**Kick-off: security patrol robot for station halls**

A systems integrator wants a security patrol robot for the halls of one railway station, where there are too few guards to cover every round. It drives its rounds alone, films faces ahead and behind by day and in the dark, checks the air for smoke and gas, speaks to passengers and goes to its dock to charge. The integrator fits it out on site. We plan 60 a year.

- Size and mass: at most 760 mm across in any direction, because of the lifts, 1,450 mm high and 120 kg.
- Cameras: at least 900 mm above the floor, aiming from 25 degrees below level to 40 above.
- Running time: 8 hours on a charge, at a mean draw of 180 W.
- Dock: it exists already. Two sprung pads, 160 mm above the floor and 60 mm apart, give 20 A at 25.6 V nominal.
- Driving: at least 1.1 m/s on the level, ramps of 1 in 12, thresholds of 10 mm.
- Safety: it must stop short of platform edges, stairs and anyone in its path. Emergency stop to ISO 13850.
- Crowds: a steady push of 200 N at 1.1 m, from any side, should not overturn it.
- Surroundings: indoors, up to 35 °C, on floors that are mopped wet.
- Service: the site's technician changes the battery or any electronic unit with hand tools.
- Cost: 16,000 euros to build, and no more than 60,000 euros for all tooling.

Our own shop welds, turns, mills, cuts and folds. Regular suppliers cast, extrude, forge, mould and form plastics, print parts and make circuit boards.

**Design reasoning**

**Standing up in a crowd**

The push worries me most. 200 N at 1.1 m is 220 N m. A 100 kg robot answers with 981 N times the distance from its centre of gravity to the line it tips over, so it needs 224 mm of lever, and more once it leans. So weight goes low and wheels go far out.

Four wheels give more lever, but on an uneven floor one of four rigid wheels hangs, and it may be a driven one. Springs or a rocking beam cure that at a cost. I take three: two driven wheels 492 mm apart, 68 mm ahead of the middle, and a caster whose swivel is 306 mm behind their axle. I estimate the centre of gravity at 352 mm high and 96 mm behind the axle. With the caster trailing, the lever to the line from tyre to caster is 142 mm, so 981 × 0.142 / 1.1 = 127 N lifts a wheel. From behind, 981 × 0.096 / 1.1 = 86 N already lifts the caster, and a skid at the nose has to catch that. An acetal skid in each tyre's track, 22 mm off the floor, then lands and moves the tipping line outward. Overturning takes an estimated 135 to 175 N, depending on how the caster stands. Filling the 760 mm would add about a tenth to the lever and still fall short, so the wheel plan must change as well: two sprung casters 240 mm behind the middle and 150 to each side, a nose skid as wide as the pair, and ballast at the front up to the 120 kg allowed, until 200 N from any side, lean included, no longer overturns the robot, however its casters stand. With the centre of gravity brought to the middle, the shortest lever to the sides and rear, to the line from a tyre to a caster turned inward, is 201 mm, so 1,177 × 0.201 / 1.1 = 215 N; what the lean takes from that is still to be worked out. Forward, the lever to the axle is only 68 mm, so 1,177 × 0.068 / 1.1 = 73 N from behind lifts the casters, and the new nose skid must reach far enough ahead to hold the full 200 N. That costs money and room to pass.

The base is a 12.7 mm steel plate: 0.274 m² × 12.7 mm × 7,850 kg/m³ = 27 kg. In aluminium it would weigh 9 kg, and the push that lifts a wheel would drop by nearly a fifth. The 22 kg battery sits directly over it.

**Driving, and stopping short of the edge**

A 1 in 12 ramp pulls with 82 N. A 200 W, 3,000 rpm motor on a 25:1 planetary gearbox gives 14 N m a wheel, or 280 N for the pair on 200 mm tyres, at 1.26 m/s. The threshold settles the tyre. Each driven wheel carries about 350 N, and a 10 mm edge stands √(100² − 90²) = 44 mm ahead of its axle, so climbing takes 15 N m against 22 at peak. It needs a grip of 43.6/90 = 0.48; a 150 mm tyre would need 0.58, too much to ask of a wet floor.

The wheel's middle plane is 81 mm outside the gearbox face, so a wheel on the gearbox shaft would bend it with 28 N m. Instead a separate C45 axle runs in two 6204 bearings, in a turned aluminium housing that reaches into the dished hub. The wheel's plane then falls within 1 mm of the outer bearing's middle. A jaw coupling, good for 16 N m and 32 at peak, joins axle and gearbox. The axle's weakest section is its 14 mm stub less a 3 mm keyway; taken as an 11 mm round, it sees 84 MPa at peak torque. Normalised C45 yields in shear at about 175 MPa; fatigue at the keyway has yet to be calculated. A lip seal keeps mop water out.

The spring brakes give 0.4 × 25 / 0.1 = 100 N a wheel, so 2 m/s². The caster lifts at 9.81 × 96/352 = 2.7 m/s², so the brakes cannot pitch the robot. The motors can, with 4.4 m/s² at peak, so a nose skid catches it at about 12 degrees.

Stopping takes 1.26² / (2 × 2) = 0.40 m, about 0.49 m with the relay's delay. Two floor sensors look out through the skirt at spots 0.80 m ahead of the axle. Down 1 in 12 the distance grows to about 0.77 m, which is too close, so a slope switch has the safety relay hold the speed to 0.5 m/s above 3 degrees. A laser scanner hangs through the base plate and looks under the skirt's hem, 85 mm above the floor, 105 degrees to each side. Behind that only ultrasonic heads and two more floor sensors watch, so reversing is held to 0.1 m/s. The relay drops two contactors in series, and the brakes close.

**A head that looks both ways**

A camera dome on top would see all round, but it would meet every swung bag first and raise the weight. I hang a 320 mm globe in a head that is open front and back, under a hood. The price is a blind sector of about 20 degrees to each side of square abeam.

The hood's brow ends about 204 mm ahead of the middle, 1,193 mm high. From a lens on the pan axis at 1,050 mm, a line 40 degrees up would reach that height only 170 mm ahead and hit the hood. So the tilt axis lies 70 mm ahead of the pan axis, and straight ahead even 45 degrees just clears.

A stepper above the deck pans the unit by a 5:1 belt, with 0.5 N m rated. About 1.5 kg at an 80 mm radius, brought to 60 degrees/s in 0.2 s, asks 0.05 N m. A second stepper tilts directly: the zoom lens lies on the axis, so I estimate a need of 0.03 N m against 0.25. Two 6204 bearings carry the hollow pan spindle, and a 24-way slip ring passes the cables. A near-infrared camera and lamp work in the dark.

**Storeys inside, formed shells outside**

A welded frame needs a jig and gets in the way of equipment. I stack three 6.35 mm aluminium decks on sawn posts; the decks are laser cut and thick enough for M4 threads, so no unit on them needs nuts. The top deck stands on two bars that lean 10 degrees, to pass between the scoops round the globe and the warning lamps in the flanks.

Injection tools for body panels this large would swallow the tooling money. At 60 a year I vacuum form ABS, 4 mm thick and 3 mm for the scoops, and trim it. Chest and back share a tool, as do belly panel and rear hatch, and the two scoops; the side panels are one part used twice, and one forming gives all three skirt pieces. That makes twelve ABS pieces from six tools. The scoop's ceiling is flat, so it leaves its tool at 20 degrees to the level, which gives the ceiling draft. Globe, crown and flank windows are formed polycarbonate. Thirty-six folded S355 brackets hold the shells. Small shapes with hinges, stops or saddles are printed in PA12, with no tools at all.

The battery is a bought 25.6 V, 80 Ah pack. From 90% to 15% it gives 1.54 kWh, or 8.5 hours at 180 W. Carrying 180 W off with a 10 K rise takes 0.015 m³/s of air, which two 120 mm fans should move.

Drive motor and battery leads stay below the upper deck. Cables pass the lower deck in three grommets and climb the flanks behind the leaning bars. Ultrasonic heads have plugs and slack leads, so a shell can be drawn off before it is unplugged.

Assembly runs upward: drives, caster and skids on the base plate, then the storeys, the head, the harness and the shells. The battery goes in before the rear hatch closes, from behind, 3 mm above the skirt. Changing it means nine hatch screws, two for the switch panel and four for the rear straps. I accept that on a robot that charges itself.

**Check against the memo**

- Size: met, under 690 mm across over ports and contacts, and 1,300 mm high.
- Mass: met, 100 kg; the ballast against the push will take up the rest.
- Cameras: met, 1,050 mm high, 30 degrees down to 45 up, ahead and behind. The flanks stay blind. Pictures in the dark are to be tested, and so are those at about 17 degrees down, where the globe's flange crosses the view.
- Eight hours: met on paper with 8.5 from a new pack; once it has aged below 94% of its capacity, 90% to 15% no longer suffices. From then on the computer lets it charge to 100%: 0.85 × 2.05 = 1.74 kWh, enough until the pack is down to 83% and due for a change. The mean of 180 W is an estimate to be tested.
- Dock: met, with two 26 mm contacts 160 mm high and 59 mm apart.
- Speed and ramp: met, 1.26 m/s and 280 N against 82.
- Threshold: to be tested; the torque suffices, the grip on a wet floor is open.
- Edges and people: ahead the distances suffice, to be tested: on the level 0.49 m against 0.80 for an edge, and 0.57 m against the scanner's field of 0.9 for a person. Missed at the rear, which has no scanner, and where the rigid skirt is no bumper: a pressure-sensitive edge wired to the safety relay must go round it, clear of the dock's pads. The edge has to yield by more than the 10 mm in which the robot stops from 0.1 m/s, but the contacts stand only 5 mm proud. So its shape at the dock has to be worked out, and docking must be tried with it.
- Emergency stop to ISO 13850: not met yet. A button on the right rear flank alone is out of sight from the front, so a second, in series with it, is on the left front flank. But both red buttons stand on white shells, where the standard wants yellow behind them. A disc of yellow film, 60 mm across, must go under each, and then both are to be tested.
- Push of 200 N: missed, at 135 to 175 N. That is the price of three wheels on this plan, and why it can't stay.
- Heat and mopping: to be tested.
- Air sensing and speech: an air module with its own fan and two loudspeakers are fitted; to be tested.
- Service: met, as the battery and every electronic unit are screwed, clipped or pushed in. Glue would have been simpler for the warning lamps, ultrasonic sensors, pan sensor and slip ring, but no technician changes a bonded unit with hand tools. So three screws hold each lamp and two the pan sensor, the ultrasonic sensors sit in push-in rubber sleeves, and the slip ring, itself screwed down, has its rotor pushed into another. The grip of these sleeves is to be tested.
- Cost: not costed. Shared forming tools, laser-cut plates, sawn posts and printed small parts serve it. Whether they keep the robot within 16,000 euros and all tools within 60,000 isn't shown; both sums must be drawn up from suppliers' prices before release.

**Still open**

The model that follows shows the robot without the new wheel plan, the rear edge and the yellow discs, and so do the figures above. With the new wheel plan, size, mass, driving and stopping have to be worked out again. The rear floor sensors look out where the new casters go and must move, and at 120 kg the brakes give only 200/120 = 1.7 m/s², so the slope switch may have to act below 3 degrees.
- No release before they are in: wheel plan, rear edge, yellow discs under the stop buttons.

design.py (build123d, millimetres) builds the pieces and their assembly, and ends with product, the parts list, where each made piece names the folder of its shop programs. Its other words: bodies: what moves as one, the first standing still; joins: how the copies of a body hold; joints: a tree, each at 0 in the pose drawn; couples: gears, screws, belts and cables; rolls: how it runs on the floor; cables: drawn only; order: each copy with the way it comes from, and how far; show: about six seconds of the product at work; along: threaded on before the wire is fixed; yearly: how many are made in a year; spec: the ratings, loads, sizes and flows of such a product; drives: what moves each axis; unit: two parts of one bought reducer or screw. Part 1 of 4:

FILE: design.py
"""Station patrol robot: two driven wheels and a caster, a storeyed frame in formed shells, and a pan and tilt camera in a globe that hangs in an open head."""

import math
from functools import cache

from build123d import *


# ---- Skin. Outlines are (radius, height); bearings round the body count from straight ahead toward +x.
SKIN = [(340, 160), (337, 360), (330, 530), (317, 700), (304, 820), (288, 930), (266, 1037), (250, 1095), (228, 1150), (196, 1205), (160, 1246), (88, 1285), (0, 1300)]
SKIRT = [(318, 85), (326, 92), (331, 103), (335, 122), (338, 152), (341, 195)]
WALL, THIN_WALL = 4, 3
SEAM, BOND = 1, 0.1
SKIRT_LOW, SKIRT_TOP, WAIST, NECK, CROWN = 92, 179, 532, 1018, 1246
SKIRT_SEAM_Y, SKIRT_SEAM_AT = -200, 54
PANEL_W, PANEL_EDGE_AT = 460, 40
PANEL_EDGE = [(-251, 170), (-248, 300), (-273, 540)]  # the belly panel's bowed edge from the side: (y, z)
WINDOW_W, WINDOW_LOW, WINDOW_TOP = 80, 520, 1110
DIFFUSER_W, DIFFUSER_LOW, DIFFUSER_TOP = 136, 462, 1140
DOOR_W, DOOR_LOW, DOOR_TOP, DOOR_CORNER = 84, 318, 390, 4  # the locked flap in the rear hatch
KNUCKLE_D, KNUCKLE_L, DOOR_PIN_D, DOOR_PIN_L, DOOR_SWING = 7, 46, 3, 60, 176.5
LOCK_Z, LOCK_D, LOCK_THREAD, LOCK_L, LOCK_SQUARE, CAM_T = 362, 16, 12, 10, 5, 2
LOCK_FLATS, LOCK_PLAY = 10.6, 0.4  # the double-D body of a 12 mm cam lock
DOOR_LAP, DOOR_LEDGE, FRAME_T = 12, 4, 5

# ---- Scoop and globe
BROW = [(-352, 522), (-244, 705), (-182, 814), (-123, 930), (-90, 1030), (-84, 1095), (-95, 1149), (-114, 1174), (-145, 1187), (-200, 1193), (-260, 1197)]  # the rim from the side: (y, z)
RIM_GAP, RIM_SCREW_IN, LEDGE_W, RIM_W = 1.5, 10, 14.5, 21
RIM_SCREW_Z, LEDGE_SCREW_Z, BROW_SCREW = (603, 793, 906, 1003), 1033, (122, 1188)
BRIGHT_SCREW_Z, BRIGHT_WASHER = (685,), (12, 4.3, 1)  # a larger pair on washers, in the rear scoop only
HOOD_LEDGE_W, HOOD_LEDGE_T, HOOD_LEDGE_END = 12, 6, 100
SCOOP_FLARE = [0.1, 0.11, 0.145, 0.22, 0.32, 0.385, 0.41, 0.465, 0.53, 0.605, 0.67, 0.735, 0.755]  # the funnel's slope at each 15 degrees, from top to bottom
SCOOP_PULL, SCOOP_FILLET, RIM_FILLET, CEILING_FILLET, LEDGE_FILLET = 20, 7, 7, 15, 10
GLOBE_R, GLOBE_Z, GLOBE_FLAT = 160, 1022, 134
GLOBE_FLANGE_R, GLOBE_SCREW_R = 169, 165
FLANGE_HOLE, FLANGE_INSERT_HOLE = 2.4, 3
CEILING = GLOBE_Z + GLOBE_FLAT + SEAM
THROAT_R, THROAT_Z = 194, 1019  # where the front and the rear scoop meet, round the globe
NECK_NOTCH_R, SOUND_PORT, SOUND_PORT_D = 70, (-95, -58), 10
AIR_AT, AIR_PITCH, AIR_PORT_D, AIR_DUCT, AIR_DUCT_BORE = (-100, 66), 40, 10, (66, 26), 14  # inlet and outlet in the rear scoop's ceiling

# ---- Fittings in the skin: (bearing, height)
PORT_AT, PORT_Z = 22, 489
PORT_FOOT_D, PORT_TOP_D, PORT_H, PORT_NECK_D, PORT_NECK_L, PORT_BORE = 62, 47, 14, 24, 16, 15
RANGER_D, RANGER_H = 42, 9
EYE_D, EYE_Z, EYE_T = 54, 446, 3
SONAR_D, SONAR_HOLE, SONAR_L = 21, 16, 18
RANGER_L, SONAR_PLUG_D, SONAR_PLUG_IN, SONAR_PLUG_OUT = 20, 8, 7, 10
SHELL_HOLE, BUTTON_HOLE, FLOOR_EYE_D = 5.5, 22.5, 22
CONTACT_D, CONTACT_H, CONTACT_L, CONTACT_NUT_H = 26, 5, 14, 4


def both(bearing, z):
    return [(bearing, z), (-bearing, z)]


def four(bearing, z):
    return both(bearing, z) + both(180 - bearing, z)


SKIRT_SONAR_Z = 157
FRONT_SONARS, FLOOR_EYES = [(0, SKIRT_SONAR_Z)], both(20, SKIRT_SONAR_Z)
FLANK_SONARS, REAR_SONARS = both(86, SKIRT_SONAR_Z), both(155, SKIRT_SONAR_Z)
SIDE_SONARS = four(47.5, 232) + both(90, 440)
CHEST_SONARS, BACK_SONARS = both(43, 548), both(157, 555)
BELLY_SONAR = (0, 359)
PORTS = both(PORT_AT, PORT_Z)
HOLDER_SCREWS = [(0, 402), (0, 323)]
HOOD_SCREWS = four(78, 1032)
HATCH_SCREWS = [(180, 522), *both(153, 522), *both(144.5, 490), *both(139.5, 340)]
HATCH_LUG, HATCH_LUG_T = 44, 5
CONTACTS = both(175, 160)
STOP_BUTTONS = [(-118, 785), (62, 785)]  # right rear and left front, in series
LAMP_SCREWS = both(90, 580) + both(90, 785) + both(90, 990)

# ---- Frame
BASE_Z, BASE_T, BASE_R = 135, 12.7, 318
BASE_TOP = BASE_Z + BASE_T
EDGE_BREAK, CORNER_R = 0.5, 2  # on the base plate and the drive plates, which a hand meets under the skirt
DECK_T = 6.35
LOWER_Z, UPPER_Z, TOP_Z = 507, 680, CEILING + THIN_WALL + SEAM
LOWER_TOP, UPPER_TOP, TOP_TOP = LOWER_Z + DECK_T, UPPER_Z + DECK_T, TOP_Z + DECK_T
LOWER_R, UPPER_R, TOP_R = 308, 294, 210
UPPER_DEEP, TOP_DEEP, UPPER_WINDOW = 256, 150, (220, 200)
POST, POST_CORE, POST_THREAD, POST_HOLE = 30, 6.8, 22, 8.5
LOWER_POSTS = [(-160, -200), (160, -200), (-190, 150), (190, 150)]
MIDDLE_POSTS = [(x, y) for y in (-40, 40) for x in (-250, 250)]
BAR_T, BAR_W, BAR_LEAN, BAR_TOP_X, BAR_SCREWS, BAR_THREAD = 19.05, 38.1, 10, 196, 20, 16  # the upper posts lean in the flanks, between scoops and lamps
BAR_FOOT_X = BAR_TOP_X + (TOP_Z - UPPER_TOP) * math.tan(math.radians(BAR_LEAN))
BAR_L = (TOP_Z - UPPER_TOP) / math.cos(math.radians(BAR_LEAN))
POWER_WAY, SIGNAL_WAY, MOTOR_WAY, HEAD_WAYS, WAY_D = (-125, 100), (125, 100), (0, -106), [(-175, 42), (175, 42)], 40
SHEET_T, BEND_R = 1.9, 2
BRACKET_T, BRACKET_R, BRACKET_W, BRACKET_END, BRACKET_EDGE = 3.04, 6, 20, 9, 7
# Brackets: (face that they stand on, 1 standing or -1 hanging, reach from the shell to the two foot screws, screws in the shell, width of the foot)
BRACKETS = {
    "Foot bracket": (BASE_TOP, 1, 38, four(39, 206) + four(49, 206), 44),
    "Belly bracket": (LOWER_Z, -1, 86, both(23, 421), 60),
    "Side bracket": (LOWER_Z, -1, 42, four(46, 472), 32),
    "Waist bracket": (LOWER_TOP, 1, 28, four(69, 547) + both(134, 547), 32),
    "Chest bracket": (UPPER_TOP, 1, 28, four(69, 721), 32),
    "Skirt bracket": (BASE_TOP, 1, 28, four(12, 169) + four(31, 169) + four(76, 169), 32),
}
CRANKED = ("Belly bracket", "Foot bracket")  # past the port above the screw, and clear of the skirt
BATTERY_W, BATTERY_L, BATTERY_H, BATTERY_Y = 320, 260, 215, 125
BATTERY_Z = SKIRT_TOP + 2  # it slides out over the skirt
BATTERY_SOCKET_X, BATTERY_SOCKET_Z = {"Battery plug": -62, "Charge plug": 0, "Signal plug": 62}, 60
LOAD_NOSE, CHARGE_NOSE, SIGNAL_NOSE, PLUG_IN, PLUG_OUT, PLUG_GRIP = (22, 12), 17, 13, 15, 32, 0.04  # none of the three fits another's socket
TRAY_L, TRAY_FOOT, TRAY_LEDGE, TRAY_LIP, TRAY_SCREW_PITCH = 220, 28, 28, 24, 160
STRAP_W, STRAP_FOOT, STRAP_LIP, STRAP_PITCH = 40, 35, 50, 210
PAD_L, PAD_W, PAD_T, PAD_SQUEEZE = 26, 36, 10, 3.2
# Skids from the side: (y, z). All clear a 20 mm step, and the nose clears the foot of a slope of 1 in 5
NOSE_SKID = [(-200, BASE_Z), (-200, 69), (-300, 69), (-300, 46), (-190, 27), (-120, 90), (-120, BASE_Z)]
TAIL_SKID = [(112, BASE_Z), (112, 100), (172, 22), (210, 22), (194, 100), (194, BASE_Z)]
SKID_T, SKID_ROUND, SKID_THREAD, TAIL_SKID_X = 20, 10, 24, 240
SKIDS = {"Nose skid": (NOSE_SKID, [0], (-185, -135)), "Tail skid": (TAIL_SKID, [-TAIL_SKID_X, TAIL_SKID_X], (127, 159))}  # outline, x of each copy, y of its screws
SKID_SCREWS = [(x, y) for _, xs, ys in SKIDS.values() for x in xs for y in ys]
# The switch panel hangs from the lower deck behind the locked flap; places on it are (x, z)
SWITCH_PANEL_Y, SWITCH_PANEL_W, SWITCH_PANEL_FOOT, SWITCH_PANEL_LOW = 298, 100, 35, 322
MAIN_SWITCH, RESET_BUTTON, RELEASE_BUTTON, PUSH_D = (-14, 354), (22, 369), (22, 340), 16
SWITCH_KEY_W, SWITCH_KEY_TOP = 3.2, 24.1 - BUTTON_HOLE / 2  # IEC 60947-5-1 key recess for the main switch's lug

# ---- Wheels
TRACK, TYRE_D, TYRE_W, TYRE_EDGE = 492, 200, 54, 12
AXLE_Y, AXLE_Z = -68, TYRE_D / 2
CASTER_D, CASTER_W, CASTER_Y, CASTER_TRAIL = 100, 25, 238, 30
CASTER_HOLES, CASTER_PLATE_T = (80, 60), 4

# ---- Drive; stations (_S) count outward along the axle from the middle of the robot
MOTOR_SQ, ENCODER_S, BRAKE_S, MOTOR_S, GEARBOX_S, PLATE_S = 60, 1, 17, 43, 105, 165
GEAR_RATIO, GEAR_SPIGOT, GEAR_PCD, GEAR_SHAFT, GEAR_SHAFT_L = 25, 40, 52, 14, 25
COUPLING_D, COUPLING_HUB, COUPLING_GAP, SPIDER_W, JAW_ARC = 30, 11, 13, 10, 50  # jaw coupling, size 14
MOTOR_SOCKETS = (58, 86)
PLATE_W, PLATE_T, PLATE_LOW, PLATE_HIGH = 112, 16, 31, BASE_Z - AXLE_Z
PLATE_SCREW_X, PLATE_DOWEL_X = 46, 30
DOWEL_PRESS, DOWEL_SLIDE, DOWEL_FREE = 5.98, 6.03, 6.2  # ISO 2338 pins, 6 m6: the front one locates, the rear one only clocks
HOUSING_S = PLATE_S + PLATE_T
HOUSING_D, HOUSING_L, FLANGE_D, FLANGE_T, FLANGE_FLATS, SPIGOT_L, HOUSING_BORE = 58, 81, 86, 8, 60, 3, 34
HOUSING_HOLES = (66, 30)
BEARING_BORE, BEARING_D, BEARING_W, SPACER_L, SLEEVE_D, SLEEVE_L = 20, 47, 14, 4, 28, 12
SHOULDER_D, SHOULDER_L, CLIP_GROOVE_D, CLIP_GROOVE_W, END_PLAY = 41, 4, 49.5, 1.85, 0.3
AXLE_S = PLATE_S + GEAR_SHAFT_L + COUPLING_GAP
STUB_L, COLLAR_D, COLLAR_L, AXLE_L = 14, 25, 3, 82
BEARING_S = AXLE_S + STUB_L + COLLAR_L
SLEEVE_S = BEARING_S + 2 * BEARING_W + SPACER_L
HUB_S = SLEEVE_S + SLEEVE_L
HUB_D, HUB_RIM, HUB_BOSS_D, HUB_L, HUB_WASHER_T = 170, 6, 34, 22, 4
HUB_IN, HUB_OUT = (TRACK - TYRE_W) / 2 - HUB_S, (TRACK + TYRE_W) / 2 - HUB_S
STUB_KEY, HUB_KEY = (5, 12, 3, 7), (6, 16, 3.5, 71.5)  # DIN 6885: width, length, depth in the shaft, middle along the axle
LEAD_IN = 0.5

# ---- Camera unit, about the centre of the globe
PAN_TOP = GLOBE_FLAT - THIN_WALL
NECK_TOP, NECK_D, NECK_SCREWS, NECK_THREAD, NECK_HOLE = TOP_Z - GLOBE_Z, 74, 43, 12, 36
PAN_HOUSING_D, PAN_HOUSING_LOW, PAN_FLANGE_D, PAN_FLANGE_T = 62, 76, 100, 12
BOWL_SCREW_R, VENT_R, VENT_D = 44, 60, 10
PAN_BEARING_Z = (PAN_HOUSING_LOW, NECK_TOP - 1 - BEARING_W)
SPINDLE_BORE, SPINDLE_HEAD_D, SPINDLE_HEAD_T, SPINDLE_SCREW_R, SPINDLE_RELIEF_D, SPINDLE_RELIEF_W = 14, 44, 5, 16, 18.4, 2
PULLEY_Z, PULLEY_HUB_D, PULLEY_HUB_L, PULLEY_W, LOCK_NUT_H = PAN_BEARING_Z[1] + BEARING_W + SLEEVE_L, 36, 8, 10, 6
LOCK_NUT_Z = PULLEY_Z + PULLEY_HUB_L + PULLEY_W
SPINDLE_TOP = LOCK_NUT_Z + LOCK_NUT_H + 3
BELT_PITCH, BELT_W, BELT_T, PULLEY_TEETH, PINION_TEETH, BELT_CENTRES, BELT_TAKE_UP = 2, 6, 0.6, 100, 20, 86.2, 4  # GT2, 300 long
PINION_HUB_D, PULLEY_SCREW_L = 16, 6
HOME_R, HOME_D = 26, 5
SENSOR_FOOT, SENSOR_FOOT_T = 15, 2  # the pan sensor's foot reaches out from under the pulley, to its screws
BRIDGE_Z, BRIDGE_W, BRIDGE_FOOT, BRIDGE_END = SPINDLE_TOP + 2, 84, 22, 28
TILT_AT = (-20, -70, 28)  # ahead of the pan axis, so that the lenses look up past the brow
ARM_IN, ARM_OUT, ARM_W, YOKE_W, YOKE_LOW, YOKE_TOP = 63, 71, 70, 48, 61, 69
NEMA_SQ, NEMA_HOLES, NEMA_PILOT, NEMA_SHAFT = 42, 31, 22, 5  # NEMA 17
PAN_MOTOR_L, TILT_MOTOR_L, MOTOR_SINK = 34, 54, 3.5
PIVOT_BORE, PIVOT_D, PIVOT_W = 5, 16, 5  # 625 bearing
SHELF_TOP, SHELF_T, SHELF_L, ZOOM_X, NIGHT_X = -31, 4, 60, 20, -27
IR_W, IR_H, IR_T, IR_Y, IR_Z = 72, 40, 26, -50, -75
SLIP_D, SLIP_L, SLIP_FLANGE_D, SLIP_FLANGE_T, SLIP_ROTOR_D, SLIP_ROTOR_L, SLIP_SLEEVE_T = 22, 42, 44, 2.4, 8, 9, 5
HEAD_BOARD, HEAD_BOARD_AT = (100, 84), (-90, 0)
PAN_RANGE, TILT_RANGE = [-185, 185], [-30, 45]  # tilt counts upward
STOP_R, STOP_D, STOP_SPARE = 30, 8, 3  # the tilt stops stand a few degrees past the range

# ---- Equipment. Boxes: (length, width, height, face that they stand on, 1 standing or -1 hanging, places with their turn)
BOXES = {
    "Motor driver": (104, 76, 34, LOWER_TOP, 1, [(-80, -172), (80, -172)]),
    "Converter 12V": (74, 60, 32, LOWER_TOP, 1, [(-160, 25)]),
    "Converter 5V": (60, 46, 24, LOWER_TOP, 1, [(160, 30)]),
    "Amplifier": (60, 46, 24, LOWER_TOP, 1, [(-160, -45)]),
    "Inertial unit": (40, 36, 20, LOWER_TOP, 1, [(-160, -100)]),
    "Slope sensor": (40, 36, 24, LOWER_TOP, 1, [(195, 95)]),
    "Sonar hub": (180, 50, 24, LOWER_Z, -1, [(0, -165)]),
    "Computer": (150, 180, 54, LOWER_TOP, 1, [(0, 12, 180)]),
    "Router": (84, 74, 28, UPPER_TOP, 1, [(-180, 0)]),
    "Air module": (70, 44, 30, TOP_TOP, 1, [(*AIR_AT, 180)]),
    "Antenna": (46, 46, 18, TOP_TOP, 1, [(-166, -32, 90), (166, -32, 90)]),
    "Microphone": (30, 24, 14, TOP_TOP, 1, [SOUND_PORT]),
    "Laser scanner": (80, 80, 36, BASE_TOP, 1, [(0, -245)]),
    "Release battery": (100, 70, 36, BASE_TOP, 1, [(85, -145)]),
    "Speaker": (62, 62, 32, BASE_TOP, 1, [(-228, 85), (228, 85)]),
}
EAR_L, EAR_T = 12, 3
SCANNER_D, SCAN_Z, SCAN_WINDOW = 70, 85, (25, 32, 20)  # the scanner looks out under the skirt's hem
FLOOR_D, FLOOR_L, FLOOR_NOSE, FLOOR_LENS_D, FLOOR_NUT_H = 18, 52, 35, 12, 4  # M18 x 1 barrel to IEC 60947-5-2
FLOOR_DIP, FLOOR_SET_BACK, FLOOR_REAR_AT, FLOOR_REAR_R = 15, 6, 148, 186  # the spots lie 800 ahead of the axle, 280 behind the caster's swivel, and outside the tyres' tracks
FLOOR_BRACKET_W, FLOOR_BRACKET_FOOT = 32, 26
FAN, FAN_T, FAN_BORE, FAN_HOLES, BASE_FAN, DECK_FAN = 120, 25, 114, 105, (-80, -143), (160, -65)
GRILLE_W, GRILLE_PITCH, GRILLE_ROWS = 10, 20, 5  # keeps fingers from the intake fan; the air leaves round the base plate's rim
RAIL_L, RAIL_W, RAIL_H, RAIL_Y = 290, 35, 7.5, 172  # EN 60715 top-hat rail
FUSE_X, PLUS_X, MINUS_X, CONTACTOR_X, RELAY_X, BRANCH_X = -112, -84, -52, (-12, 35), 82, 116
BONDING_SCREW = (MINUS_X, 232)
MODULE_L, BLOCK_H, CONTACTOR_H, RELAY_H = 80, 56, 78, 96
BOARD_T, BOARD_EDGE, BOARD_CORNER, STANDOFF_D, STANDOFF_H = 1.6, 5, 3, 4.2, 12
MAIN_BOARD, MAIN_BOARD_AT = (110, 90), (178, 0)
# Sockets on the boards: middle of the plug
MAIN_SOCKETS = {"supply": (-32, 37), "computer": (-12, 37), "drives": (9, 37), "head": (30, 37), "sonars": (-31, -37), "safety": (-12, -37), "fans": (6, -37), "lamps": (28, -37)}
HEAD_SOCKETS = {"supply": (-27, 34), "pan sensor": (-6, 34), "pan motor": (27, 34), "tilt encoder": (-27, -34), "cradle": (-3, -34), "tilt motor": (27, -34)}

UP = (Align.CENTER, Align.CENTER, Align.MIN)
DOWN = (Align.CENTER, Align.CENTER, Align.MAX)
FAR = 450


# ======== The skin, from which the shells are cut


@cache
def meridian(skirt=False):
    if skirt:
        return Edge.make_spline([Vector(*p) for p in SKIRT])
    return Edge.make_spline([Vector(*p) for p in SKIN], tangents=[Vector(-0.01, 1), Vector(-1, 0)])


@cache
def brow_line():
    return Edge.make_spline([Vector(*p) for p in BROW])


def beside(curve, distance, count=60):
    """Points at a distance to the left of a plane curve."""
    return [curve @ (k / count) + (curve % (k / count)).rotate(Axis.Z, 90) * distance for k in range(count + 1)]


def crossing(value, low=0.0, high=1.0):
    """Where a value that is negative at low and positive at high passes zero."""
    for _ in range(30):
        middle = (low + high) / 2
        low, high = (middle, high) if value(middle) < 0 else (low, middle)
    return high


@cache
def skin_at(z):
    """The skin's radius at a height, and how far it leans inward there."""
    curve = meridian(z < SKIRT_TOP)
    t = crossing(lambda t: (curve @ t).Y - z)
    return (curve @ t).X, math.degrees(math.asin(-(curve % t).X))


def on_skin(bearing, z, depth=0.0):
    """A place at a depth under the skin, with its z axis pointing out."""
    radius, lean = skin_at(z)
    return Rot(0, 0, bearing) * Pos(0, -radius, z) * Rot(90 - lean, 0, 0) * Pos(0, 0, -depth)


def inside_skin(bearing, z, width):
    """Where something flat of that width seats on the hollow inside of a shell."""
    radius, lean = skin_at(z)
    return on_skin(bearing, z, WALL + width**2 / (8 * (radius / math.cos(math.radians(lean)) - WALL)))


@cache
def half_section(depth, skirt):
    curve = meridian(skirt)
    points = beside(curve, depth)
    with BuildSketch() as section:
        with BuildLine():
            add(Edge.make_spline(points, [curve % 0, curve % 1], parameters=[k / len(points) for k in range(len(points))]))
            Polyline(points[-1], *([(0, points[-1].Y)] if skirt else []), (0, points[0].Y), points[0])
        make_face()
    return section.sketch


@cache
def body(depth=0.0, low=0.0, high=2 * CROWN, skirt=False, wall=None):
    """All that lies deeper than this under the skin, between two heights; or only a wall of it."""
    with BuildPart() as solid:
        with BuildSketch(Plane.XZ.rotated((0, 0, 135))):
            add(half_section(depth, skirt))
            with Locations((0, (low + high) / 2)):
                Rectangle(2 * FAR, high - low, mode=Mode.INTERSECT)
            if wall:
                add(half_section(depth + wall, skirt), mode=Mode.SUBTRACT)
        revolve(axis=Axis.Z)
    return solid.part


def band(low, high, depth=0.0, skirt=False):
    return body(depth, low, high, skirt, WALL)


@cache
def before_brow(depth=0.0):
    """All that lies ahead of the scoop's rim."""
    points = beside(brow_line(), -depth)
    with BuildPart() as room:
        with BuildSketch(Plane.YZ.offset(-FAR - depth)):
            with BuildLine():
                add(Edge.make_spline(points, parameters=[k / len(points) for k in range(len(points))]))
                Polyline(points[-1], (-2 * FAR, points[-1].Y), (-2 * FAR, points[0].Y - FAR), points[0])
            make_face()
        extrude(amount=2 * (FAR + depth))
    return room.part


@cache
def rim(depth=0.0, count=36):
    """Points round the scoop, where the brow meets the skin."""
    line = brow_line()
    room = lambda t: skin_at((line @ t).Y)[0] - depth + (line @ t).X
    low, high = crossing(room, 0, 0.5), crossing(room, 1, 0.5)
    side = [line @ (low + (high - low) * (1 - math.cos(math.pi * k / count)) / 2) for k in range(count + 1)]
    half = [Vector(math.sqrt(max((skin_at(p.Y)[0] - depth) ** 2 - p.X**2, 0)) * (0 < k < count), p.X, p.Y) for k, p in enumerate(side)]
    return half + [Vector(-p.X, p.Y, p.Z) for p in half[-2:0:-1]]


def rim_from_ahead(inset=0.0):
    flat = [Vector(p.X, p.Z) for p in rim()]
    return [p + (b - a).normalized().rotate(Axis.Z, 90) * inset for a, p, b in zip(flat[-1:] + flat, flat, flat[1:] + flat[:1])]


def on_brow(x, z):
    """A place on the ledge under the scoop's rim, with its z axis pointing out."""
    line = brow_line()
    t = crossing(lambda t: (line @ t).Y - z)
    return Plane((x, (line @ t).X, z), (1, 0, 0), (0, -(line % t).Y, (line % t).X)).location


@cache
def rim_screws(heights=RIM_SCREW_Z):
    line = Edge.make_spline(rim_from_ahead(RIM_SCREW_IN), periodic=True)
    return [on_brow(s * (line @ crossing(lambda t: (line @ t).Y - z, 0, 0.5)).X, z) for z in heights for s in (1, -1)]


def ledge_screws():
    return rim_screws((LEDGE_SCREW_Z,)) + [on_brow(s * BROW_SCREW[0], BROW_SCREW[1]) for s in (1, -1)]


def opening(inset):
    with BuildPart() as prism:
        with BuildSketch(Plane.XZ):
            with BuildLine():
                Spline(*rim_from_ahead(inset), periodic=True)
            make_face()
        extrude(amount=FAR)
    return prism.part


@cache
def scoop_room(grow):
    """The air in the scoop: a funnel from just behind the throat to the rim under a flat ceiling, and all that lies ahead of it."""
    flares = SCOOP_FLARE + SCOOP_FLARE[-2:0:-1]
    rays = [Vector(0, 1).rotate(Axis.Z, 360 * k / len(flares)) for k in range(len(flares))]
    sections = []
    for ahead in (-2 * SCOOP_FILLET - grow, 170, 355):
        flat = [ray * (THROAT_R + flare * ahead) for ray, flare in zip(rays, flares)]
        outs = [(b - a).normalized().rotate(Axis.Z, -90) for a, b in zip(flat[-1:] + flat, flat[1:] + flat[:1])]
        grown = [p + out * grow * math.hypot(1, flare * out.dot(ray)) for p, out, ray, flare in zip(flat, outs, rays, flares)]
        points = [Vector(p.X, -ahead, THROAT_Z + p.Y) for p in grown]
        sections.append(Face(Wire([Edge.make_spline(points, periodic=True, parameters=list(range(len(points) + 1)))])))
    with BuildPart() as room:
        loft(sections)
        split(bisect_by=Plane.XY.offset(CEILING + grow), keep=Keep.BOTTOM)
        fillet(room.faces().filter_by(Plane.XY)[0].edges().filter_by(lambda e: abs(e.center().X) > THROAT_R / 2), CEILING_FILLET + grow)
        fillet(room.faces().sort_by(Axis.Y)[-1].edges(), SCOOP_FILLET + grow)
        add(before_brow(grow - THIN_WALL))
        fillet([edge for face in room.faces() for wire in face.inner_wires() for edge in wire.edges()], RIM_FILLET - grow)
    return room.part


def panel_edge(shift):
    return Edge.make_three_point_arc(*[(y + shift, z) for y, z in PANEL_EDGE])


def before_edge(shift):
    """All that lies ahead of the bowed seams, where the belly panel meets the side panels."""
    edge = panel_edge(shift)
    with BuildPart() as prism:
        with BuildSketch(Plane.YZ):
            with BuildLine():
                add(edge)
                Polyline(edge @ 1, (-FAR, (edge @ 1).Y), (-FAR, (edge @ 0).Y), edge @ 0)
            make_face()
        extrude(amount=FAR, both=True)
    return prism.part


def window_outline(width):
    """The flank window as it is seen from the side."""
    with BuildSketch() as outline:
        with Locations((0, (WINDOW_LOW + WINDOW_TOP) / 2)):
            SlotCenterToCenter(WINDOW_TOP - WINDOW_LOW - WINDOW_W, width, rotation=90)
    return outline.sketch


def door_outline(lap=0):
    with BuildSketch() as outline:
        with Locations((0, (DOOR_LOW + DOOR_TOP) / 2)):
            RectangleRounded(DOOR_W + 2 * lap, DOOR_TOP - DOOR_LOW + 2 * lap, DOOR_CORNER)
    return outline.sketch


def screws_of(*brackets):
    return [spot for name in brackets for spot in BRACKETS[name][3]]


def within(spots, middle, half):
    return [(bearing, z) for bearing, z in spots if abs((bearing - middle + 180) % 360 - 180) < half]


def turned(spots):
    """Places on the back, as they lie on a shell that is made facing ahead."""
    return [(bearing - 180, z) for bearing, z in spots]


LOWER_SCREWS = screws_of("Foot bracket", "Belly bracket", "Side bracket")
MIDDLE_SCREWS = screws_of("Waist bracket", "Chest bracket")
BACK_SCREWS = within(screws_of("Chest bracket", "Side bracket"), 180, 90)  # painted like the shell
SKIRT_SCREWS = screws_of("Skirt bracket")
# Holes square to the skin, by diameter
SHELL_HOLES = {
    "Front skirt": {SHELL_HOLE: within(SKIRT_SCREWS, 0, SKIRT_SEAM_AT), SONAR_HOLE: FRONT_SONARS, FLOOR_EYE_D: FLOOR_EYES},
    **{f"Rear skirt {side}": {d: within(spots, s * (90 + SKIRT_SEAM_AT / 2), 90 - SKIRT_SEAM_AT / 2) for d, spots in ((SHELL_HOLE, SKIRT_SCREWS), (SONAR_HOLE, FLANK_SONARS + REAR_SONARS), (8.5, CONTACTS))}
       for side, s in (("left", 1), ("right", -1))},
    "Belly panel": {SHELL_HOLE: within(LOWER_SCREWS, 0, PANEL_EDGE_AT) + HOLDER_SCREWS, SONAR_HOLE: [BELLY_SONAR], PORT_NECK_D + 0.5: PORTS},
    "Rear hatch": {SHELL_HOLE: turned(within(LOWER_SCREWS, 180, PANEL_EDGE_AT)), 4.5: turned(HATCH_SCREWS)},
    "Side panel": {SHELL_HOLE: within(LOWER_SCREWS, 90, 90 - PANEL_EDGE_AT), SONAR_HOLE: within(SIDE_SONARS, 90, 90)},
    "Chest": {SHELL_HOLE: within(MIDDLE_SCREWS, 0, 90), SONAR_HOLE: CHEST_SONARS, BUTTON_HOLE: within(STOP_BUTTONS, 0, 90)},
    "Back": {SHELL_HOLE: turned(within(MIDDLE_SCREWS, 180, 90)), SONAR_HOLE: turned(BACK_SONARS), BUTTON_HOLE: turned(within(STOP_BUTTONS, 180, 90))},  # IEC 60947-5-1 panel hole
    "Hood": {SHELL_HOLE: HOOD_SCREWS},
    "Lamp diffuser": {5: within(HOOD_SCREWS, 90, 90), 4: within(LAMP_SCREWS, 90, 90)},
}


def drills(name):
    return [on_skin(*spot, 3 * WALL) * Solid.make_cylinder(d / 2, 4 * WALL) for d, spots in SHELL_HOLES[name].items() for spot in spots]


# ======== Shells and glazing


def skirt_part(name, *sides):
    with BuildPart() as skirt:
        add(band(SKIRT_LOW, SKIRT_TOP - SEAM, skirt=True), rotation=(0, 0, 180 * (sides[0][1] > 0)))
        for side in sides:
            split(bisect_by=Plane(Vector(0, SKIRT_SEAM_Y) + Vector(side) * SEAM / 2, z_dir=side))
        add(drills(name), mode=Mode.SUBTRACT)
    return skirt.part


def make_front_skirt():
    return skirt_part("Front skirt", (0, -1, 0))


def make_rear_skirt_left():
    return skirt_part("Rear skirt left", (0, 1, 0), (1, 0, 0))


def make_rear_skirt_right():
    with BuildPart() as skirt:
        mirror(make_rear_skirt_left(), Plane.YZ)
    return skirt.part


def end_panel(name):
    with BuildPart() as panel:
        add(band(SKIRT_TOP + SEAM, WAIST - SEAM))
        add(before_edge(-SEAM / 2), mode=Mode.INTERSECT)
        Box(PANEL_W, 2 * FAR, NECK, align=UP, mode=Mode.INTERSECT)
        add(drills(name), mode=Mode.SUBTRACT)
    return panel.part


def make_belly_panel():
    with BuildPart() as panel:
        add(end_panel("Belly panel"))
        with BuildSketch(Plane.XZ), Locations((0, EYE_Z)):
            Circle(EYE_D / 2)
        extrude(amount=FAR, mode=Mode.SUBTRACT)
    return panel.part


def make_rear_hatch():
    # Off the belly panel's tool; the battery slides out here
    with BuildPart() as hatch:
        add(end_panel("Rear hatch"))
        extrude(Plane.XZ * door_outline(), amount=FAR, mode=Mode.SUBTRACT)
    return hatch.part


def make_hatch_lug():
    # Bonded behind the hatch's neighbours, it takes the hatch's screw
    radius = round(skin_at(HATCH_SCREWS[0][1])[0]) - WALL
    with BuildPart() as lug:
        Box(HATCH_LUG, HATCH_LUG, HATCH_LUG_T, align=DOWN)
        with Locations((0, 0, -radius)):
            Cylinder(radius, 2 * HATCH_LUG, rotation=(90, 0, 0), mode=Mode.INTERSECT)
        Cylinder(2, 4 * HATCH_LUG_T, mode=Mode.SUBTRACT)
    return lug.part


DOOR_HINGE = on_skin(0, DOOR_LOW + SEAM + KNUCKLE_D / 2) * Rot(0, 90, 0)


def make_service_cover():
    # Main switch, reset and brake release are reached behind it
    with BuildPart() as cover:
        add(band(DOOR_LOW + 2 * SEAM + KNUCKLE_D, WAIST))
        extrude(Plane.XZ * door_outline(-SEAM), amount=FAR, mode=Mode.INTERSECT)
        with Locations(DOOR_HINGE):
            Cylinder(KNUCKLE_D / 2, KNUCKLE_L)
            Box(KNUCKLE_D / 2 - 0.5, KNUCKLE_D, KNUCKLE_L, align=(Align.MIN, Align.MIN, Align.CENTER))
            Cylinder(DOOR_PIN_D / 2 + 0.15, DOOR_W, mode=Mode.SUBTRACT)
        with BuildSketch(on_skin(0, LOCK_Z)):
            Circle((LOCK_THREAD + LOCK_PLAY) / 2)
            Rectangle(LOCK_FLATS + LOCK_PLAY, LOCK_D, mode=Mode.INTERSECT)
        extrude(amount=2 * WALL, both=True, mode=Mode.SUBTRACT)
    return cover.part


def make_cover_frame():
    # Bonded behind the hatch: the flap's stop, the eyes of its hinge and the keeper of its lock
    with BuildPart() as frame:
        add(body(WALL + BOND, SKIRT_TOP, WAIST, wall=FRAME_T))
        extrude(Plane.XZ * (door_outline(DOOR_LAP) - door_outline(-DOOR_LEDGE)), amount=FAR, mode=Mode.INTERSECT)
        with BuildSketch(DOOR_HINGE * Pos(0, 0, KNUCKLE_L / 2 + 0.3), DOOR_HINGE * Pos(0, 0, -DOOR_W / 2 + DOOR_CORNER)):
            Circle(KNUCKLE_D / 2)
            Rectangle(WALL + FRAME_T, KNUCKLE_D, align=(Align.MIN, Align.CENTER))
            Circle(DOOR_PIN_D / 2 + BOND, mode=Mode.SUBTRACT)
        extrude(amount=(DOOR_W - KNUCKLE_L) / 2 - DOOR_CORNER - 0.3)
    return frame.part


def make_side_panel():
    with BuildPart() as panel:
        add(band(SKIRT_TOP + SEAM, WAIST - SEAM))
        split(bisect_by=Plane.YZ)
        for turn in (0, 180):
            add(before_edge(SEAM / 2), rotation=(0, 0, turn), mode=Mode.SUBTRACT)
        extrude(Plane.YZ * window_outline(WINDOW_W), amount=FAR, mode=Mode.SUBTRACT)
        add(drills("Side panel"), mode=Mode.SUBTRACT)
    return panel.part


@cache
def chest_form(depth):
    with BuildPart() as form:
        add(body(depth, WAIST - 30, NECK + 30))
        split(bisect_by=Plane.XZ)
        add(before_brow(depth), mode=Mode.SUBTRACT)
        fillet(form.edges().filter_by(lambda e: WAIST + RIM_W < e.center().Z < NECK - RIM_W and e.center().Y < -WINDOW_W), LEDGE_FILLET - depth)
    return form.part


def middle_shell(name):
    with BuildPart() as chest:
        add(chest_form(0))
        with Locations((0, 0, WAIST)):
            Box(2 * FAR, 2 * FAR, NECK - WAIST, align=UP, mode=Mode.INTERSECT)
        extrude(Plane.YZ * window_outline(WINDOW_W), amount=FAR, both=True, mode=Mode.SUBTRACT)
        add(chest_form(WALL), mode=Mode.SUBTRACT)
        add(opening(LEDGE_W), mode=Mode.SUBTRACT)
        add(drills(name), mode=Mode.SUBTRACT)
        with Locations(*rim_screws()):
            Cylinder(2, 4 * WALL, mode=Mode.SUBTRACT)
    return chest.part


def make_chest():
    return middle_shell("Chest")


def make_back():
    # Off the chest's tool
    with BuildPart() as back:
        add(middle_shell("Back"))
        with Locations(*rim_screws(BRIGHT_SCREW_Z)):
            Cylinder(2.5, 4 * WALL, rotation=(0, 0, 90), mode=Mode.SUBTRACT)
    return back.part


def make_hood():
    with BuildPart() as hood:
        add(band(NECK + SEAM, CROWN))
        for turn in (0, 180):
            add(opening(0), rotation=(0, 0, turn), mode=Mode.SUBTRACT)
        extrude(Plane.YZ * window_outline(WINDOW_W), amount=FAR, both=True, mode=Mode.SUBTRACT)
        add(drills("Hood"), mode=Mode.SUBTRACT)
    return hood.part


@cache
def make_hood_ledge_left():
    # Bonded in the hood, it carries the upper rim of a scoop
    with BuildPart() as ledge:
        add(body(WALL + BOND, NECK + 3 * SEAM, CROWN, wall=HOOD_LEDGE_W))
        split(bisect_by=Plane.YZ.offset(HOOD_LEDGE_END))
        add(before_brow(HOOD_LEDGE_T), mode=Mode.INTERSECT)
        add(before_brow(BOND), mode=Mode.SUBTRACT)
        add(before_brow(RIM_GAP) & body(LEDGE_W - 0.5), mode=Mode.SUBTRACT)  # room for the scoop's fillet
        with Locations(*ledge_screws()):
            Cylinder(2, 4 * HOOD_LEDGE_T, mode=Mode.SUBTRACT)
    return ledge.part


def make_hood_ledge_right():
    with BuildPart() as ledge:
        mirror(make_hood_ledge_left(), Plane.YZ)
    return ledge.part


def make_crown():
    return band(CROWN + 2 * BOND, SKIN[-1][1] + WALL)


def make_flank_window():
    with BuildPart() as pane:
        add(band(DIFFUSER_LOW, DIFFUSER_TOP))
        extrude(Plane.YZ * window_outline(WINDOW_W - SEAM), amount=FAR, mode=Mode.INTERSECT)
    return pane.part


def make_lamp_diffuser():
    # Bonded behind the back's edge; the window, chest, side panel and hood lap over it
    with BuildPart() as diffuser:
        add(band(DIFFUSER_LOW, DIFFUSER_TOP, WALL + BOND))
        with Locations((FAR / 2, 0, 0)):
            Box(FAR, DIFFUSER_W, CROWN, align=UP, mode=Mode.INTERSECT)
        add(drills("Lamp diffuser"), mode=Mode.SUBTRACT)
    return diffuser.part


# The upper half of the scoop's edge is trimmed along the pull of its tool, the lower half from ahead
SCOOP_VIEWS = {1: Plane.XZ.rotated((SCOOP_PULL, 0, 0)), -1: Plane.XZ}
AIR_PORTS = [Rot(0, 0, 180) * Pos(*AIR_AT, CEILING) * Pos(s * AIR_PITCH / 2, 0) for s in (-1, 1)]


def scoop_edge(half):
    points = rim(RIM_GAP)
    widest = points.index(max(points, key=lambda p: p.X))
    part = points[widest : 1 - widest] if half > 0 else points[-widest:] + points[: widest + 1]
    return Edge.make_spline([Vector(p.X, p.dot(SCOOP_VIEWS[half].y_dir)) for p in part])


def scoop_outline(half):
    edge = scoop_edge(half)
    beyond = (edge @ 0).Y - half * CROWN
    with BuildSketch(SCOOP_VIEWS[half]) as outline:
        with BuildLine():
            add(edge)
            Polyline(edge @ 1, (-half * FAR, beyond), (half * FAR, beyond), edge @ 0)
        make_face()
    return outline.sketch


@cache
def trimmed_scoop():
    (*back, back_end), (*front, front_end) = (scoop_room(grow).faces().sort_by(Axis.Y, reverse=True) for grow in (THIN_WALL, 0))
    with BuildPart() as scoop:
        add(Solid(Shell([*back, *front, Face(back_end.outer_wire(), [front_end.outer_wire()])])))
        for half in SCOOP_VIEWS:
            extrude(scoop_outline(half), amount=2 * FAR, both=True, mode=Mode.INTERSECT)
        split(bisect_by=Plane.XZ.offset(SEAM / 2))
        extrude(Pos(0, 0, CEILING) * circles((2 * NECK_NOTCH_R, [(0, 0)])), amount=WALL, both=True, mode=Mode.SUBTRACT)
        with Locations(*rim_screws(), *ledge_screws()):
            Cylinder(2.25, 3 * WALL, rotation=(0, 0, 90), mode=Mode.SUBTRACT)
    return scoop.part


def make_scoop():
    with BuildPart() as scoop:
        add(trimmed_scoop())
        extrude(Pos(0, 0, CEILING) * circles((SOUND_PORT_D, [SOUND_PORT])), amount=WALL, both=True, mode=Mode.SUBTRACT)
    return scoop.part


def make_rear_scoop():
    # Off the front scoop's tool
    with BuildPart() as scoop:
        add(trimmed_scoop())
        with Locations(*AIR_PORTS):
            Cylinder(AIR_PORT_D / 2, 2 * WALL, mode=Mode.SUBTRACT)
        with Locations(*rim_screws(BRIGHT_SCREW_Z)):
            Cylinder(SHELL_HOLE / 2, 3 * WALL, mode=Mode.SUBTRACT)
    return scoop.part


FLANGE_SCREWS = [Rot(0, 0, a) * Pos(GLOBE_SCREW_R, 0) for a in range(30, 360, 60)]


def bowl_form(height, depth):
    """A half globe on its flange, flattened at a height, as deep as this under its outside."""
    with BuildPart() as form:
        with BuildSketch(Plane.XZ) as section:
            Circle(GLOBE_R - depth)
            with Locations((0, -1)):
                Rectangle(GLOBE_FLANGE_R, height - depth + 1, align=Align.MIN, mode=Mode.INTERSECT)
                Rectangle(GLOBE_FLANGE_R + depth, THIN_WALL - depth + 1, align=Align.MIN)
            for corner in section.vertices().filter_by(lambda v: 1 < v.X <= GLOBE_R):
                fillet(section.vertices().sort_by_distance(corner)[0], THIN_WALL + depth if corner.Y < WALL else CEILING_FILLET - depth)
        revolve(axis=Axis.Z)
    return form.part


def bowl(height, hole):
    with BuildPart() as outer:
        add(bowl_form(height, 0))
        add(bowl_form(height, THIN_WALL), mode=Mode.SUBTRACT)
        with Locations(*FLANGE_SCREWS):
            Cylinder(hole / 2, 3 * THIN_WALL, mode=Mode.SUBTRACT)
    return outer.part


def make_upper_globe_window():
    with BuildPart() as globe:
        add(bowl(GLOBE_FLAT, FLANGE_HOLE))
        extrude(Pos(0, 0, GLOBE_FLAT) * circles((NECK_D + SEAM, [(0, 0)]), (5, BOWL_SCREWS), (VENT_D, VENTS)), amount=-WALL, mode=Mode.SUBTRACT)
    return globe.part


def make_lower_globe_window():
    return bowl(GLOBE_R + WALL, FLANGE_INSERT_HOLE)


PORT_RELIEF_D, PORT_RELIEF_W = 21.6, 3


def make_port_rim():
    with BuildPart() as port:
        Cylinder(PORT_FOOT_D / 2, 2, align=UP)
        with Locations((0, 0, 2)):
            Cone(PORT_FOOT_D / 2, PORT_TOP_D / 2, PORT_H - 2, align=UP)
        Cylinder(PORT_RELIEF_D / 2, PORT_RELIEF_W, align=DOWN)
        with Locations((0, 0, -PORT_RELIEF_W)):
            Cylinder(PORT_NECK_D / 2, PORT_NECK_L - PORT_RELIEF_W, align=DOWN)  # M24 x 1.5
        chamfer(port.edges().sort_by(Axis.Z)[0], 1)
        with Locations((0, 0, PORT_H)):
            CounterBoreHole(PORT_BORE / 2, RANGER_D / 2, RANGER_H)
    return port.part


def make_port_window():
    with BuildPart() as pane:
        Cylinder(EYE_D / 2 - 0.3, EYE_T, align=UP)
    return pane.part


EYE_Y = -round(skin_at(EYE_Z)[0]) + EYE_T
HOLDER_DEEP, EYE_CAMERA_D, EYE_SCREWS = 36, 30, 44


def make_camera_holder():
    # A saddle behind the belly panel, with a cup for the infrared camera and its window
    eye = Plane((0, EYE_Y, EYE_Z), (1, 0, 0), (0, 1, 0))
    low = HOLDER_SCREWS[1][1] - 12
    with BuildPart() as holder:
        with Locations((0, EYE_Y, low)):
            Box(30, 26, EYE_Z - low, align=UP)
        add(body(WALL), mode=Mode.INTERSECT)
        with BuildSketch(eye):
            Circle(EYE_D / 2 - 0.5)
        extrude(amount=HOLDER_DEEP)
        with Locations(eye.offset(HOLDER_DEEP)):
            Hole(EYE_CAMERA_D / 2 + 0.3)
            with GridLocations(EYE_SCREWS, 0, 2, 1):
                Hole(1.15, 9)
        with Locations(*[on_skin(*spot) for spot in HOLDER_SCREWS]):
            Hole(2.5, 30)
        with Locations(on_skin(*BELLY_SONAR)):
            Hole(SONAR_HOLE / 2 + 1, 30)
    return holder.part


# ======== Frame


def grid(x, y, centre=(0, 0)):
    return [(centre[0] + s * x / 2, centre[1] + t * y / 2) for t in ((-1, 1) if y else (0,)) for s in ((-1, 1) if x else (0,))]


def polar(radius, angles):
    return [tuple(Vector(radius, 0).rotate(Axis.Z, a))[:2] for a in angles]


def stand(x, y, face, way=1):
    """A place on a level face, standing or hanging."""
    return Pos(x, y, face) * Rot(0 if way > 0 else 180, 0, 0)


def bracket_seat(name, bearing, z):
    return inside_skin(bearing, z, BRACKET_W if name in CRANKED else BRACKETS[name][4])


def bracket_places(name):
    face, way, _, spots, _ = BRACKETS[name]
    return [Rot(0, 0, bearing - 90) * stand(-bracket_seat(name, 0, z).position.Y, 0, face, way) for bearing, z in spots]


def bracket_holes(name):
    _, _, reach, _, foot = BRACKETS[name]
    return grid(0, foot - 2 * BRACKET_EDGE, (-reach, 0))


def box_holes(name):
    length, width = BOXES[name][:2]
    return grid(length + EAR_L, width - 20 if width > 70 else 0)


def box_places(name):
    face, way, spots = BOXES[name][3:]
    return [Pos(x, y) * Rot(0, 0, sum(turn)) * stand(0, 0, face, way) for x, y, *turn in spots]


def board_holes(size, centre=(0, 0)):
    return grid(size[0] - 2 * BOARD_EDGE, size[1] - 2 * BOARD_EDGE, centre)


RAIL_HOLES = grid(RAIL_L - 20, 0)
RAIL_SCREWS = [(x, RAIL_Y) for x, _ in RAIL_HOLES]
BRACKET_SCREWS = [place * Pos(*hole, BRACKET_T) for name in BRACKETS for place in bracket_places(name) for hole in bracket_holes(name)]
BRIDGE, MOTOR_MOUNT = (Pos(x, 0, TOP_TOP) * Rot(0, 0, -90) for x in (0, BELT_CENTRES))
BRIDGE_HOLES = grid(BRIDGE_W + BRIDGE_FOOT + 8, 0)
MOUNT_SCREWS = [MOTOR_MOUNT * Pos(*hole, SHEET_T) for hole in BRIDGE_HOLES]
# The front floor sensors stand on the base plate and look through the skirt's eyes; the rear ones hang under it and look out below the hem
FLOOR_SEAT = Vector(skin_at(SKIRT_SONAR_Z)[0], SKIRT_SONAR_Z - BASE_TOP) - Vector(FLOOR_SET_BACK + FLOOR_NOSE, 0).rotate(Axis.Z, -FLOOR_DIP)
FLOOR_FRONT_R = FLOOR_SEAT.X - FLOOR_SEAT.Y * math.tan(math.radians(FLOOR_DIP))
FLOOR_AIM = Rot(0, FLOOR_DIP, 0) * Pos(0, 0, FLOOR_SEAT.Y / math.cos(math.radians(FLOOR_DIP))) * Rot(0, 90, 0)
FLOOR_FRONT = [Rot(0, 0, bearing - 90) * stand(FLOOR_FRONT_R, 0, BASE_TOP) for bearing, _ in FLOOR_EYES]
FLOOR_REAR = [Rot(0, 0, bearing + 90) * stand(-FLOOR_REAR_R, 0, z, -1) for bearing, z in both(FLOOR_REAR_AT, BASE_Z)]
FLOOR_HOLES = grid(0, FLOOR_BRACKET_W - 2 * BRACKET_EDGE, (BRACKET_EDGE - FLOOR_BRACKET_FOOT, 0))
SWITCH_PANEL = Rot(0, 0, 90) * stand(SWITCH_PANEL_Y, 0, LOWER_Z, -1)
SWITCH_PANEL_HOLES = grid(0, SWITCH_PANEL_W - 2 * BRACKET_EDGE, (BRACKET_END - SWITCH_PANEL_FOOT, 0))
SWITCH_PANEL_SCREWS = [SWITCH_PANEL * Pos(*hole, BRACKET_T) for hole in SWITCH_PANEL_HOLES]
DECK_SCREWS = [
    *[place * Pos(*hole, EAR_T) for name in BOXES for place in box_places(name) for hole in box_holes(name)],
    *[BRIDGE * Pos(*hole, SHEET_T) for hole in BRIDGE_HOLES],
    *[place * Pos(*hole, SHEET_T) for place in FLOOR_FRONT + FLOOR_REAR for hole in FLOOR_HOLES],
]
TRAYS = [Pos(0, BATTERY_Y, BASE_TOP) * Rot(0, 0, turn) * Pos(BATTERY_W / 2 + BEND_R + SHEET_T, 0) for turn in (0, 180)]
STRAPS = [Pos(x, BATTERY_Y, BASE_TOP) * Rot(0, 0, turn) * Pos(-BATTERY_L / 2, 0) for turn in (90, -90) for x, _ in grid(STRAP_PITCH, 0)]
TRAY_HOLES, STRAP_HOLES = grid(0, TRAY_SCREW_PITCH, (10 - TRAY_LEDGE - TRAY_FOOT, 0)), grid(0, STRAP_W / 2, (10 - STRAP_FOOT, 0))
TRAY_SCREWS = [place * Pos(*hole, SHEET_T) for place in TRAYS for hole in TRAY_HOLES]
STRAP_SCREWS = [place * Pos(*hole, BRACKET_T) for place in STRAPS for hole in STRAP_HOLES]
DRIVES = [Plane((0, AXLE_Y, AXLE_Z), (0, s, 0), (s, 0, 0)).location for s in (1, -1)]
DRIVE_SCREWS = grid(2 * PLATE_S + PLATE_T, 2 * PLATE_SCREW_X, (0, AXLE_Y))
DRIVE_DOWELS = grid(2 * PLATE_S + PLATE_T, 2 * PLATE_DOWEL_X, (0, AXLE_Y))
CASTER_SCREWS = grid(*CASTER_HOLES, (0, CASTER_Y))
GLANDS = grid(100, 0, (0, -22))
PAN_SENSOR_SCREWS = grid(13, 0, (0, HOME_R + SENSOR_FOOT - 3.5))
BOWL_SCREWS, VENTS = polar(BOWL_SCREW_R, range(0, 360, 90)), polar(VENT_R, (-15, 15, 165, 195))


def plan(places, z):
    """Where those places lie that are near a height."""
    return [(p.position.X, p.position.Y) for p in places if abs(p.position.Z - z) < 20]

def deck_screws(z):
    return plan(BRACKET_SCREWS + DECK_SCREWS, z)


# Tapped holes, by thread
TAPS = {
    "Base plate": {4: deck_screws(BASE_Z) + grid(FAN_HOLES, FAN_HOLES, BASE_FAN), 6: plan(TRAY_SCREWS + STRAP_SCREWS, BASE_Z), 8: CASTER_SCREWS, 12: GLANDS},
    "Lower deck": {4: deck_screws(LOWER_Z) + grid(FAN_HOLES, FAN_HOLES, DECK_FAN) + RAIL_SCREWS + [BONDING_SCREW] + plan(SWITCH_PANEL_SCREWS, LOWER_Z)},
    "Upper deck": {4: deck_screws(UPPER_Z)},
    "Top deck": {4: deck_screws(TOP_Z) + plan(MOUNT_SCREWS, TOP_Z), 3: PAN_SENSOR_SCREWS},
}
BASE_HOLES = {POST_HOLE: LOWER_POSTS, 9: DRIVE_SCREWS + SKID_SCREWS, DOWEL_FREE: DRIVE_DOWELS[2:]}


def circles(*sizes):
    """A sketch of holes from pairs of a diameter and its places."""
    with BuildSketch() as holes:
        for d, spots in sizes:
            with Locations(*spots):
                Circle(d / 2)
    return holes.sketch


def base_blank():
    well_w, well_l = TYRE_W + 10, TYRE_D - 4
    with BuildPart() as plate:
        with BuildSketch() as outline:
            Circle(BASE_R)
            with Locations(*grid(TRACK, 0, (0, AXLE_Y))):
                RectangleRounded(well_w, well_l, 8, mode=Mode.SUBTRACT)
            with Locations(*grid(TRACK + well_w + 20, 0, (0, AXLE_Y - well_l / 2))):
                Rectangle(well_w, 70, align=(Align.CENTER, Align.MIN), mode=Mode.SUBTRACT)
            fillet(outline.vertices().filter_by(lambda v: abs(v.X) > TRACK / 2 and v.Y < AXLE_Y), CORNER_R)
            with Locations(*grid(sum(MOTOR_SOCKETS), 0, (0, AXLE_Y))):
                SlotCenterToCenter(MOTOR_SOCKETS[1] - MOTOR_SOCKETS[0], 26, mode=Mode.SUBTRACT)
            for row in GridLocations(0, GRILLE_PITCH, 1, GRILLE_ROWS):
                with Locations(Pos(*BASE_FAN) * row):
                    SlotOverall(round(2 * math.sqrt((FAN_BORE / 2) ** 2 - row.position.Y**2)), GRILLE_W, mode=Mode.SUBTRACT)
            add(circles((50, BOXES["Speaker"][5]), (SCANNER_D + 2, BOXES["Laser scanner"][5]), (DOWEL_SLIDE, DRIVE_DOWELS[:2]), *BASE_HOLES.items(), *TAPS["Base plate"].items()), mode=Mode.SUBTRACT)
        extrude(amount=BASE_T)
    return plate.part


def cut_outlines(face):
    """The rim and the openings of a plate's face, without its screw holes."""
    return [wire for wire in face.wires() if wire.bounding_box().size.X > 2 * BASE_T]


def make_base_plate():
    with BuildPart() as plate:
        add(base_blank())
        chamfer([edge for face in plate.faces().filter_by(Plane.XY) for wire in cut_outlines(face) for edge in wire.edges()], EDGE_BREAK)
        chamfer([mouth for thread in TAPS["Base plate"] for mouth in rounds(plate, thread / 2, 0)], EDGE_BREAK)
    return plate.part


def deck(name, radius, deep, holes):
    with BuildPart() as plate:
        with BuildSketch() as outline:
            Circle(radius, align=None)
            if deep:
                Rectangle(2 * FAR, deep, mode=Mode.INTERSECT)
                fillet(outline.vertices().filter_by(lambda v: abs(v.Y) > 1), 5)
            add(holes, mode=Mode.SUBTRACT)
            add(circles(*TAPS[name].items()), mode=Mode.SUBTRACT)
        extrude(amount=DECK_T)
    return plate.part


def make_lower_deck():
    return deck("Lower deck", LOWER_R, None, circles((POST_HOLE, LOWER_POSTS + MIDDLE_POSTS), (WAY_D, [POWER_WAY, SIGNAL_WAY, MOTOR_WAY]), (FAN_BORE, [DECK_FAN])))


BAR_FOOT_SCREWS, BAR_TOP_SCREWS = grid(2 * BAR_FOOT_X, BAR_SCREWS), grid(2 * BAR_TOP_X, BAR_SCREWS)


def make_upper_deck():
    # A bridge between the flanks: with the scoops off, a straight driver reaches the lower deck before it, behind it and through its window
    holes = circles((POST_HOLE, MIDDLE_POSTS), (6.6, BAR_FOOT_SCREWS), (STANDOFF_D, board_holes(MAIN_BOARD, MAIN_BOARD_AT)))
    return deck("Upper deck", UPPER_R, UPPER_DEEP, [holes, RectangleRounded(*UPPER_WINDOW, 15)])


def make_top_deck():
    holes = circles((6.6, BAR_TOP_SCREWS), (SOUND_PORT_D + 2, [SOUND_PORT]), (WAY_D, HEAD_WAYS), (NECK_HOLE, [(0, 0)]), (5.5, grid(NECK_SCREWS, NECK_SCREWS)), (VENT_D, VENTS),
                    (STANDOFF_D, board_holes(HEAD_BOARD, HEAD_BOARD_AT)))
    notch = Pos(AIR_AT[0], AIR_AT[1] + AIR_DUCT[1] / 2) * RectangleRounded(AIR_DUCT[0] + 3, 2 * AIR_DUCT[1] + 3, 5)  # the air duct slides in with the rear scoop
    return deck("Top deck", TOP_R, TOP_DEEP, [holes, notch])


def make_air_duct():
    # It parts the air module's inlet from its outlet, and both from the warm air under the hood
    with BuildPart() as duct:
        with BuildSketch():
            SlotOverall(*AIR_DUCT)
            add(circles((AIR_DUCT_BORE, grid(AIR_PITCH, 0))), mode=Mode.SUBTRACT)
        extrude(amount=PAD_T)
    return duct.part


def skid(name):
    corners, _, screws = SKIDS[name]
    with BuildPart() as blade:
        with BuildSketch() as outline:
            Polygon(*corners, align=None)
            fillet(outline.vertices().filter_by(lambda v: v.Y < BASE_Z), SKID_ROUND)
        extrude(amount=SKID_T)
        with Locations(*[Plane((y, BASE_Z, SKID_T / 2), (1, 0, 0), (0, 1, 0)) for y in screws]):
            CounterBoreHole(3.4, 4, SKID_THREAD, SKID_THREAD + 4)
    return blade.part


def make_nose_skid():
    # It lands when the robot has pitched 12 degrees, 9 before the point of balance, and it guards the scanner from below
    return skid("Nose skid")


def make_tail_skid():
    # One in each tyre's track: it catches the robot when a push tilts it over the line from tyre to caster
    return skid("Tail skid")


def post_outline():
    """The 30 x 30 profile with four 8 mm slots."""
    half = POST / 2
    flank = [(half - 1, half), (4, half), (4, half - 2.2), (8.2, half - 2.2), (8.2, 9.9), (4.4, 6.1)]
    side = flank + [(-x, y) for x, y in reversed(flank)]
    return [tuple(round(v, 2) for v in Vector(*p).rotate(Axis.Z, a))[:2] for a in range(0, 360, 90) for p in side]


def post(length):
    with BuildPart() as profile:
        with BuildSketch():
            Polygon(*post_outline(), align=None)
            Circle(POST_CORE / 2, mode=Mode.SUBTRACT)
        extrude(amount=length)
        with Locations((0, 0, 0), (0, 0, length)):
            Cylinder(4, 2 * POST_THREAD, mode=Mode.SUBTRACT)
    return profile.part


def make_lower_post():
    return post(LOWER_Z - BASE_TOP)


def make_middle_post():
    return post(UPPER_Z - LOWER_TOP)


BAR_ENDS = [Rot(0, 180 + BAR_LEAN, 0), Pos(0, 0, BAR_L) * Rot(0, BAR_LEAN, 0)]


def make_upper_post():
    with BuildPart() as bar:
        Box(BAR_T, BAR_W, 3 * BAR_L)
        for end in BAR_ENDS:
            split(bisect_by=Plane(end), keep=Keep.BOTTOM)
            with Locations(end), GridLocations(0, BAR_SCREWS, 1, 2):
                CounterBoreHole(2.5, 3, BAR_THREAD, BAR_THREAD + 3.3)
    return bar.part


def strip(path, width, thickness=SHEET_T, radius=BEND_R):
    """Sheet bent along a path of (x, z) corners; the metal lies to the left of the path."""
    points = [Vector(*p) for p in path]
    ways = [(b - a).normalized() for a, b in zip(points, points[1:])]
    other = [p + (a + b).rotate(Axis.Z, 90) * thickness / (1 + a.dot(b)) for p, a, b in zip(points, ways[:1] + ways, ways + ways[-1:])]
    with BuildPart() as bent:
        with BuildSketch(Plane.XZ) as section:
            Polygon(*points, *reversed(other), align=None)
            for p, q, a, b in zip(points[1:], other[1:], ways, ways[1:]):
                outer, inner = (p, q) if a.cross(b).Z > 0 else (q, p)
                fillet(section.vertices().sort_by_distance(inner)[0], radius)
                fillet(section.vertices().sort_by_distance(outer)[0], radius + thickness)
        extrude(amount=width / 2, both=True)
    return bent.part


def bracket_eye(name):
    """The screw's place on the outer face of a bracket's leg."""
    face, way, _, ((_, z), *_), _ = BRACKETS[name]
    return Pos(0, 0, abs(bracket_seat(name, 0, z).position.Z - face)) * Rot(0, 90 - way * skin_at(z)[1], 0)


def bracket_path(name):
    eye, tip = bracket_eye(name).position, (bracket_eye(name) * Pos(-BRACKET_END, 0)).position
    reach, knee = BRACKETS[name][2], (bracket_eye(name) * Pos(16, 0)).position
    corners = [(20 - reach, 0), (knee.X, knee.Z)] if name in CRANKED else [(-tip.X * eye.Z / (tip.Z - eye.Z), 0)]
    return [(-reach - BRACKET_END, 0), *corners, (tip.X, tip.Z)]
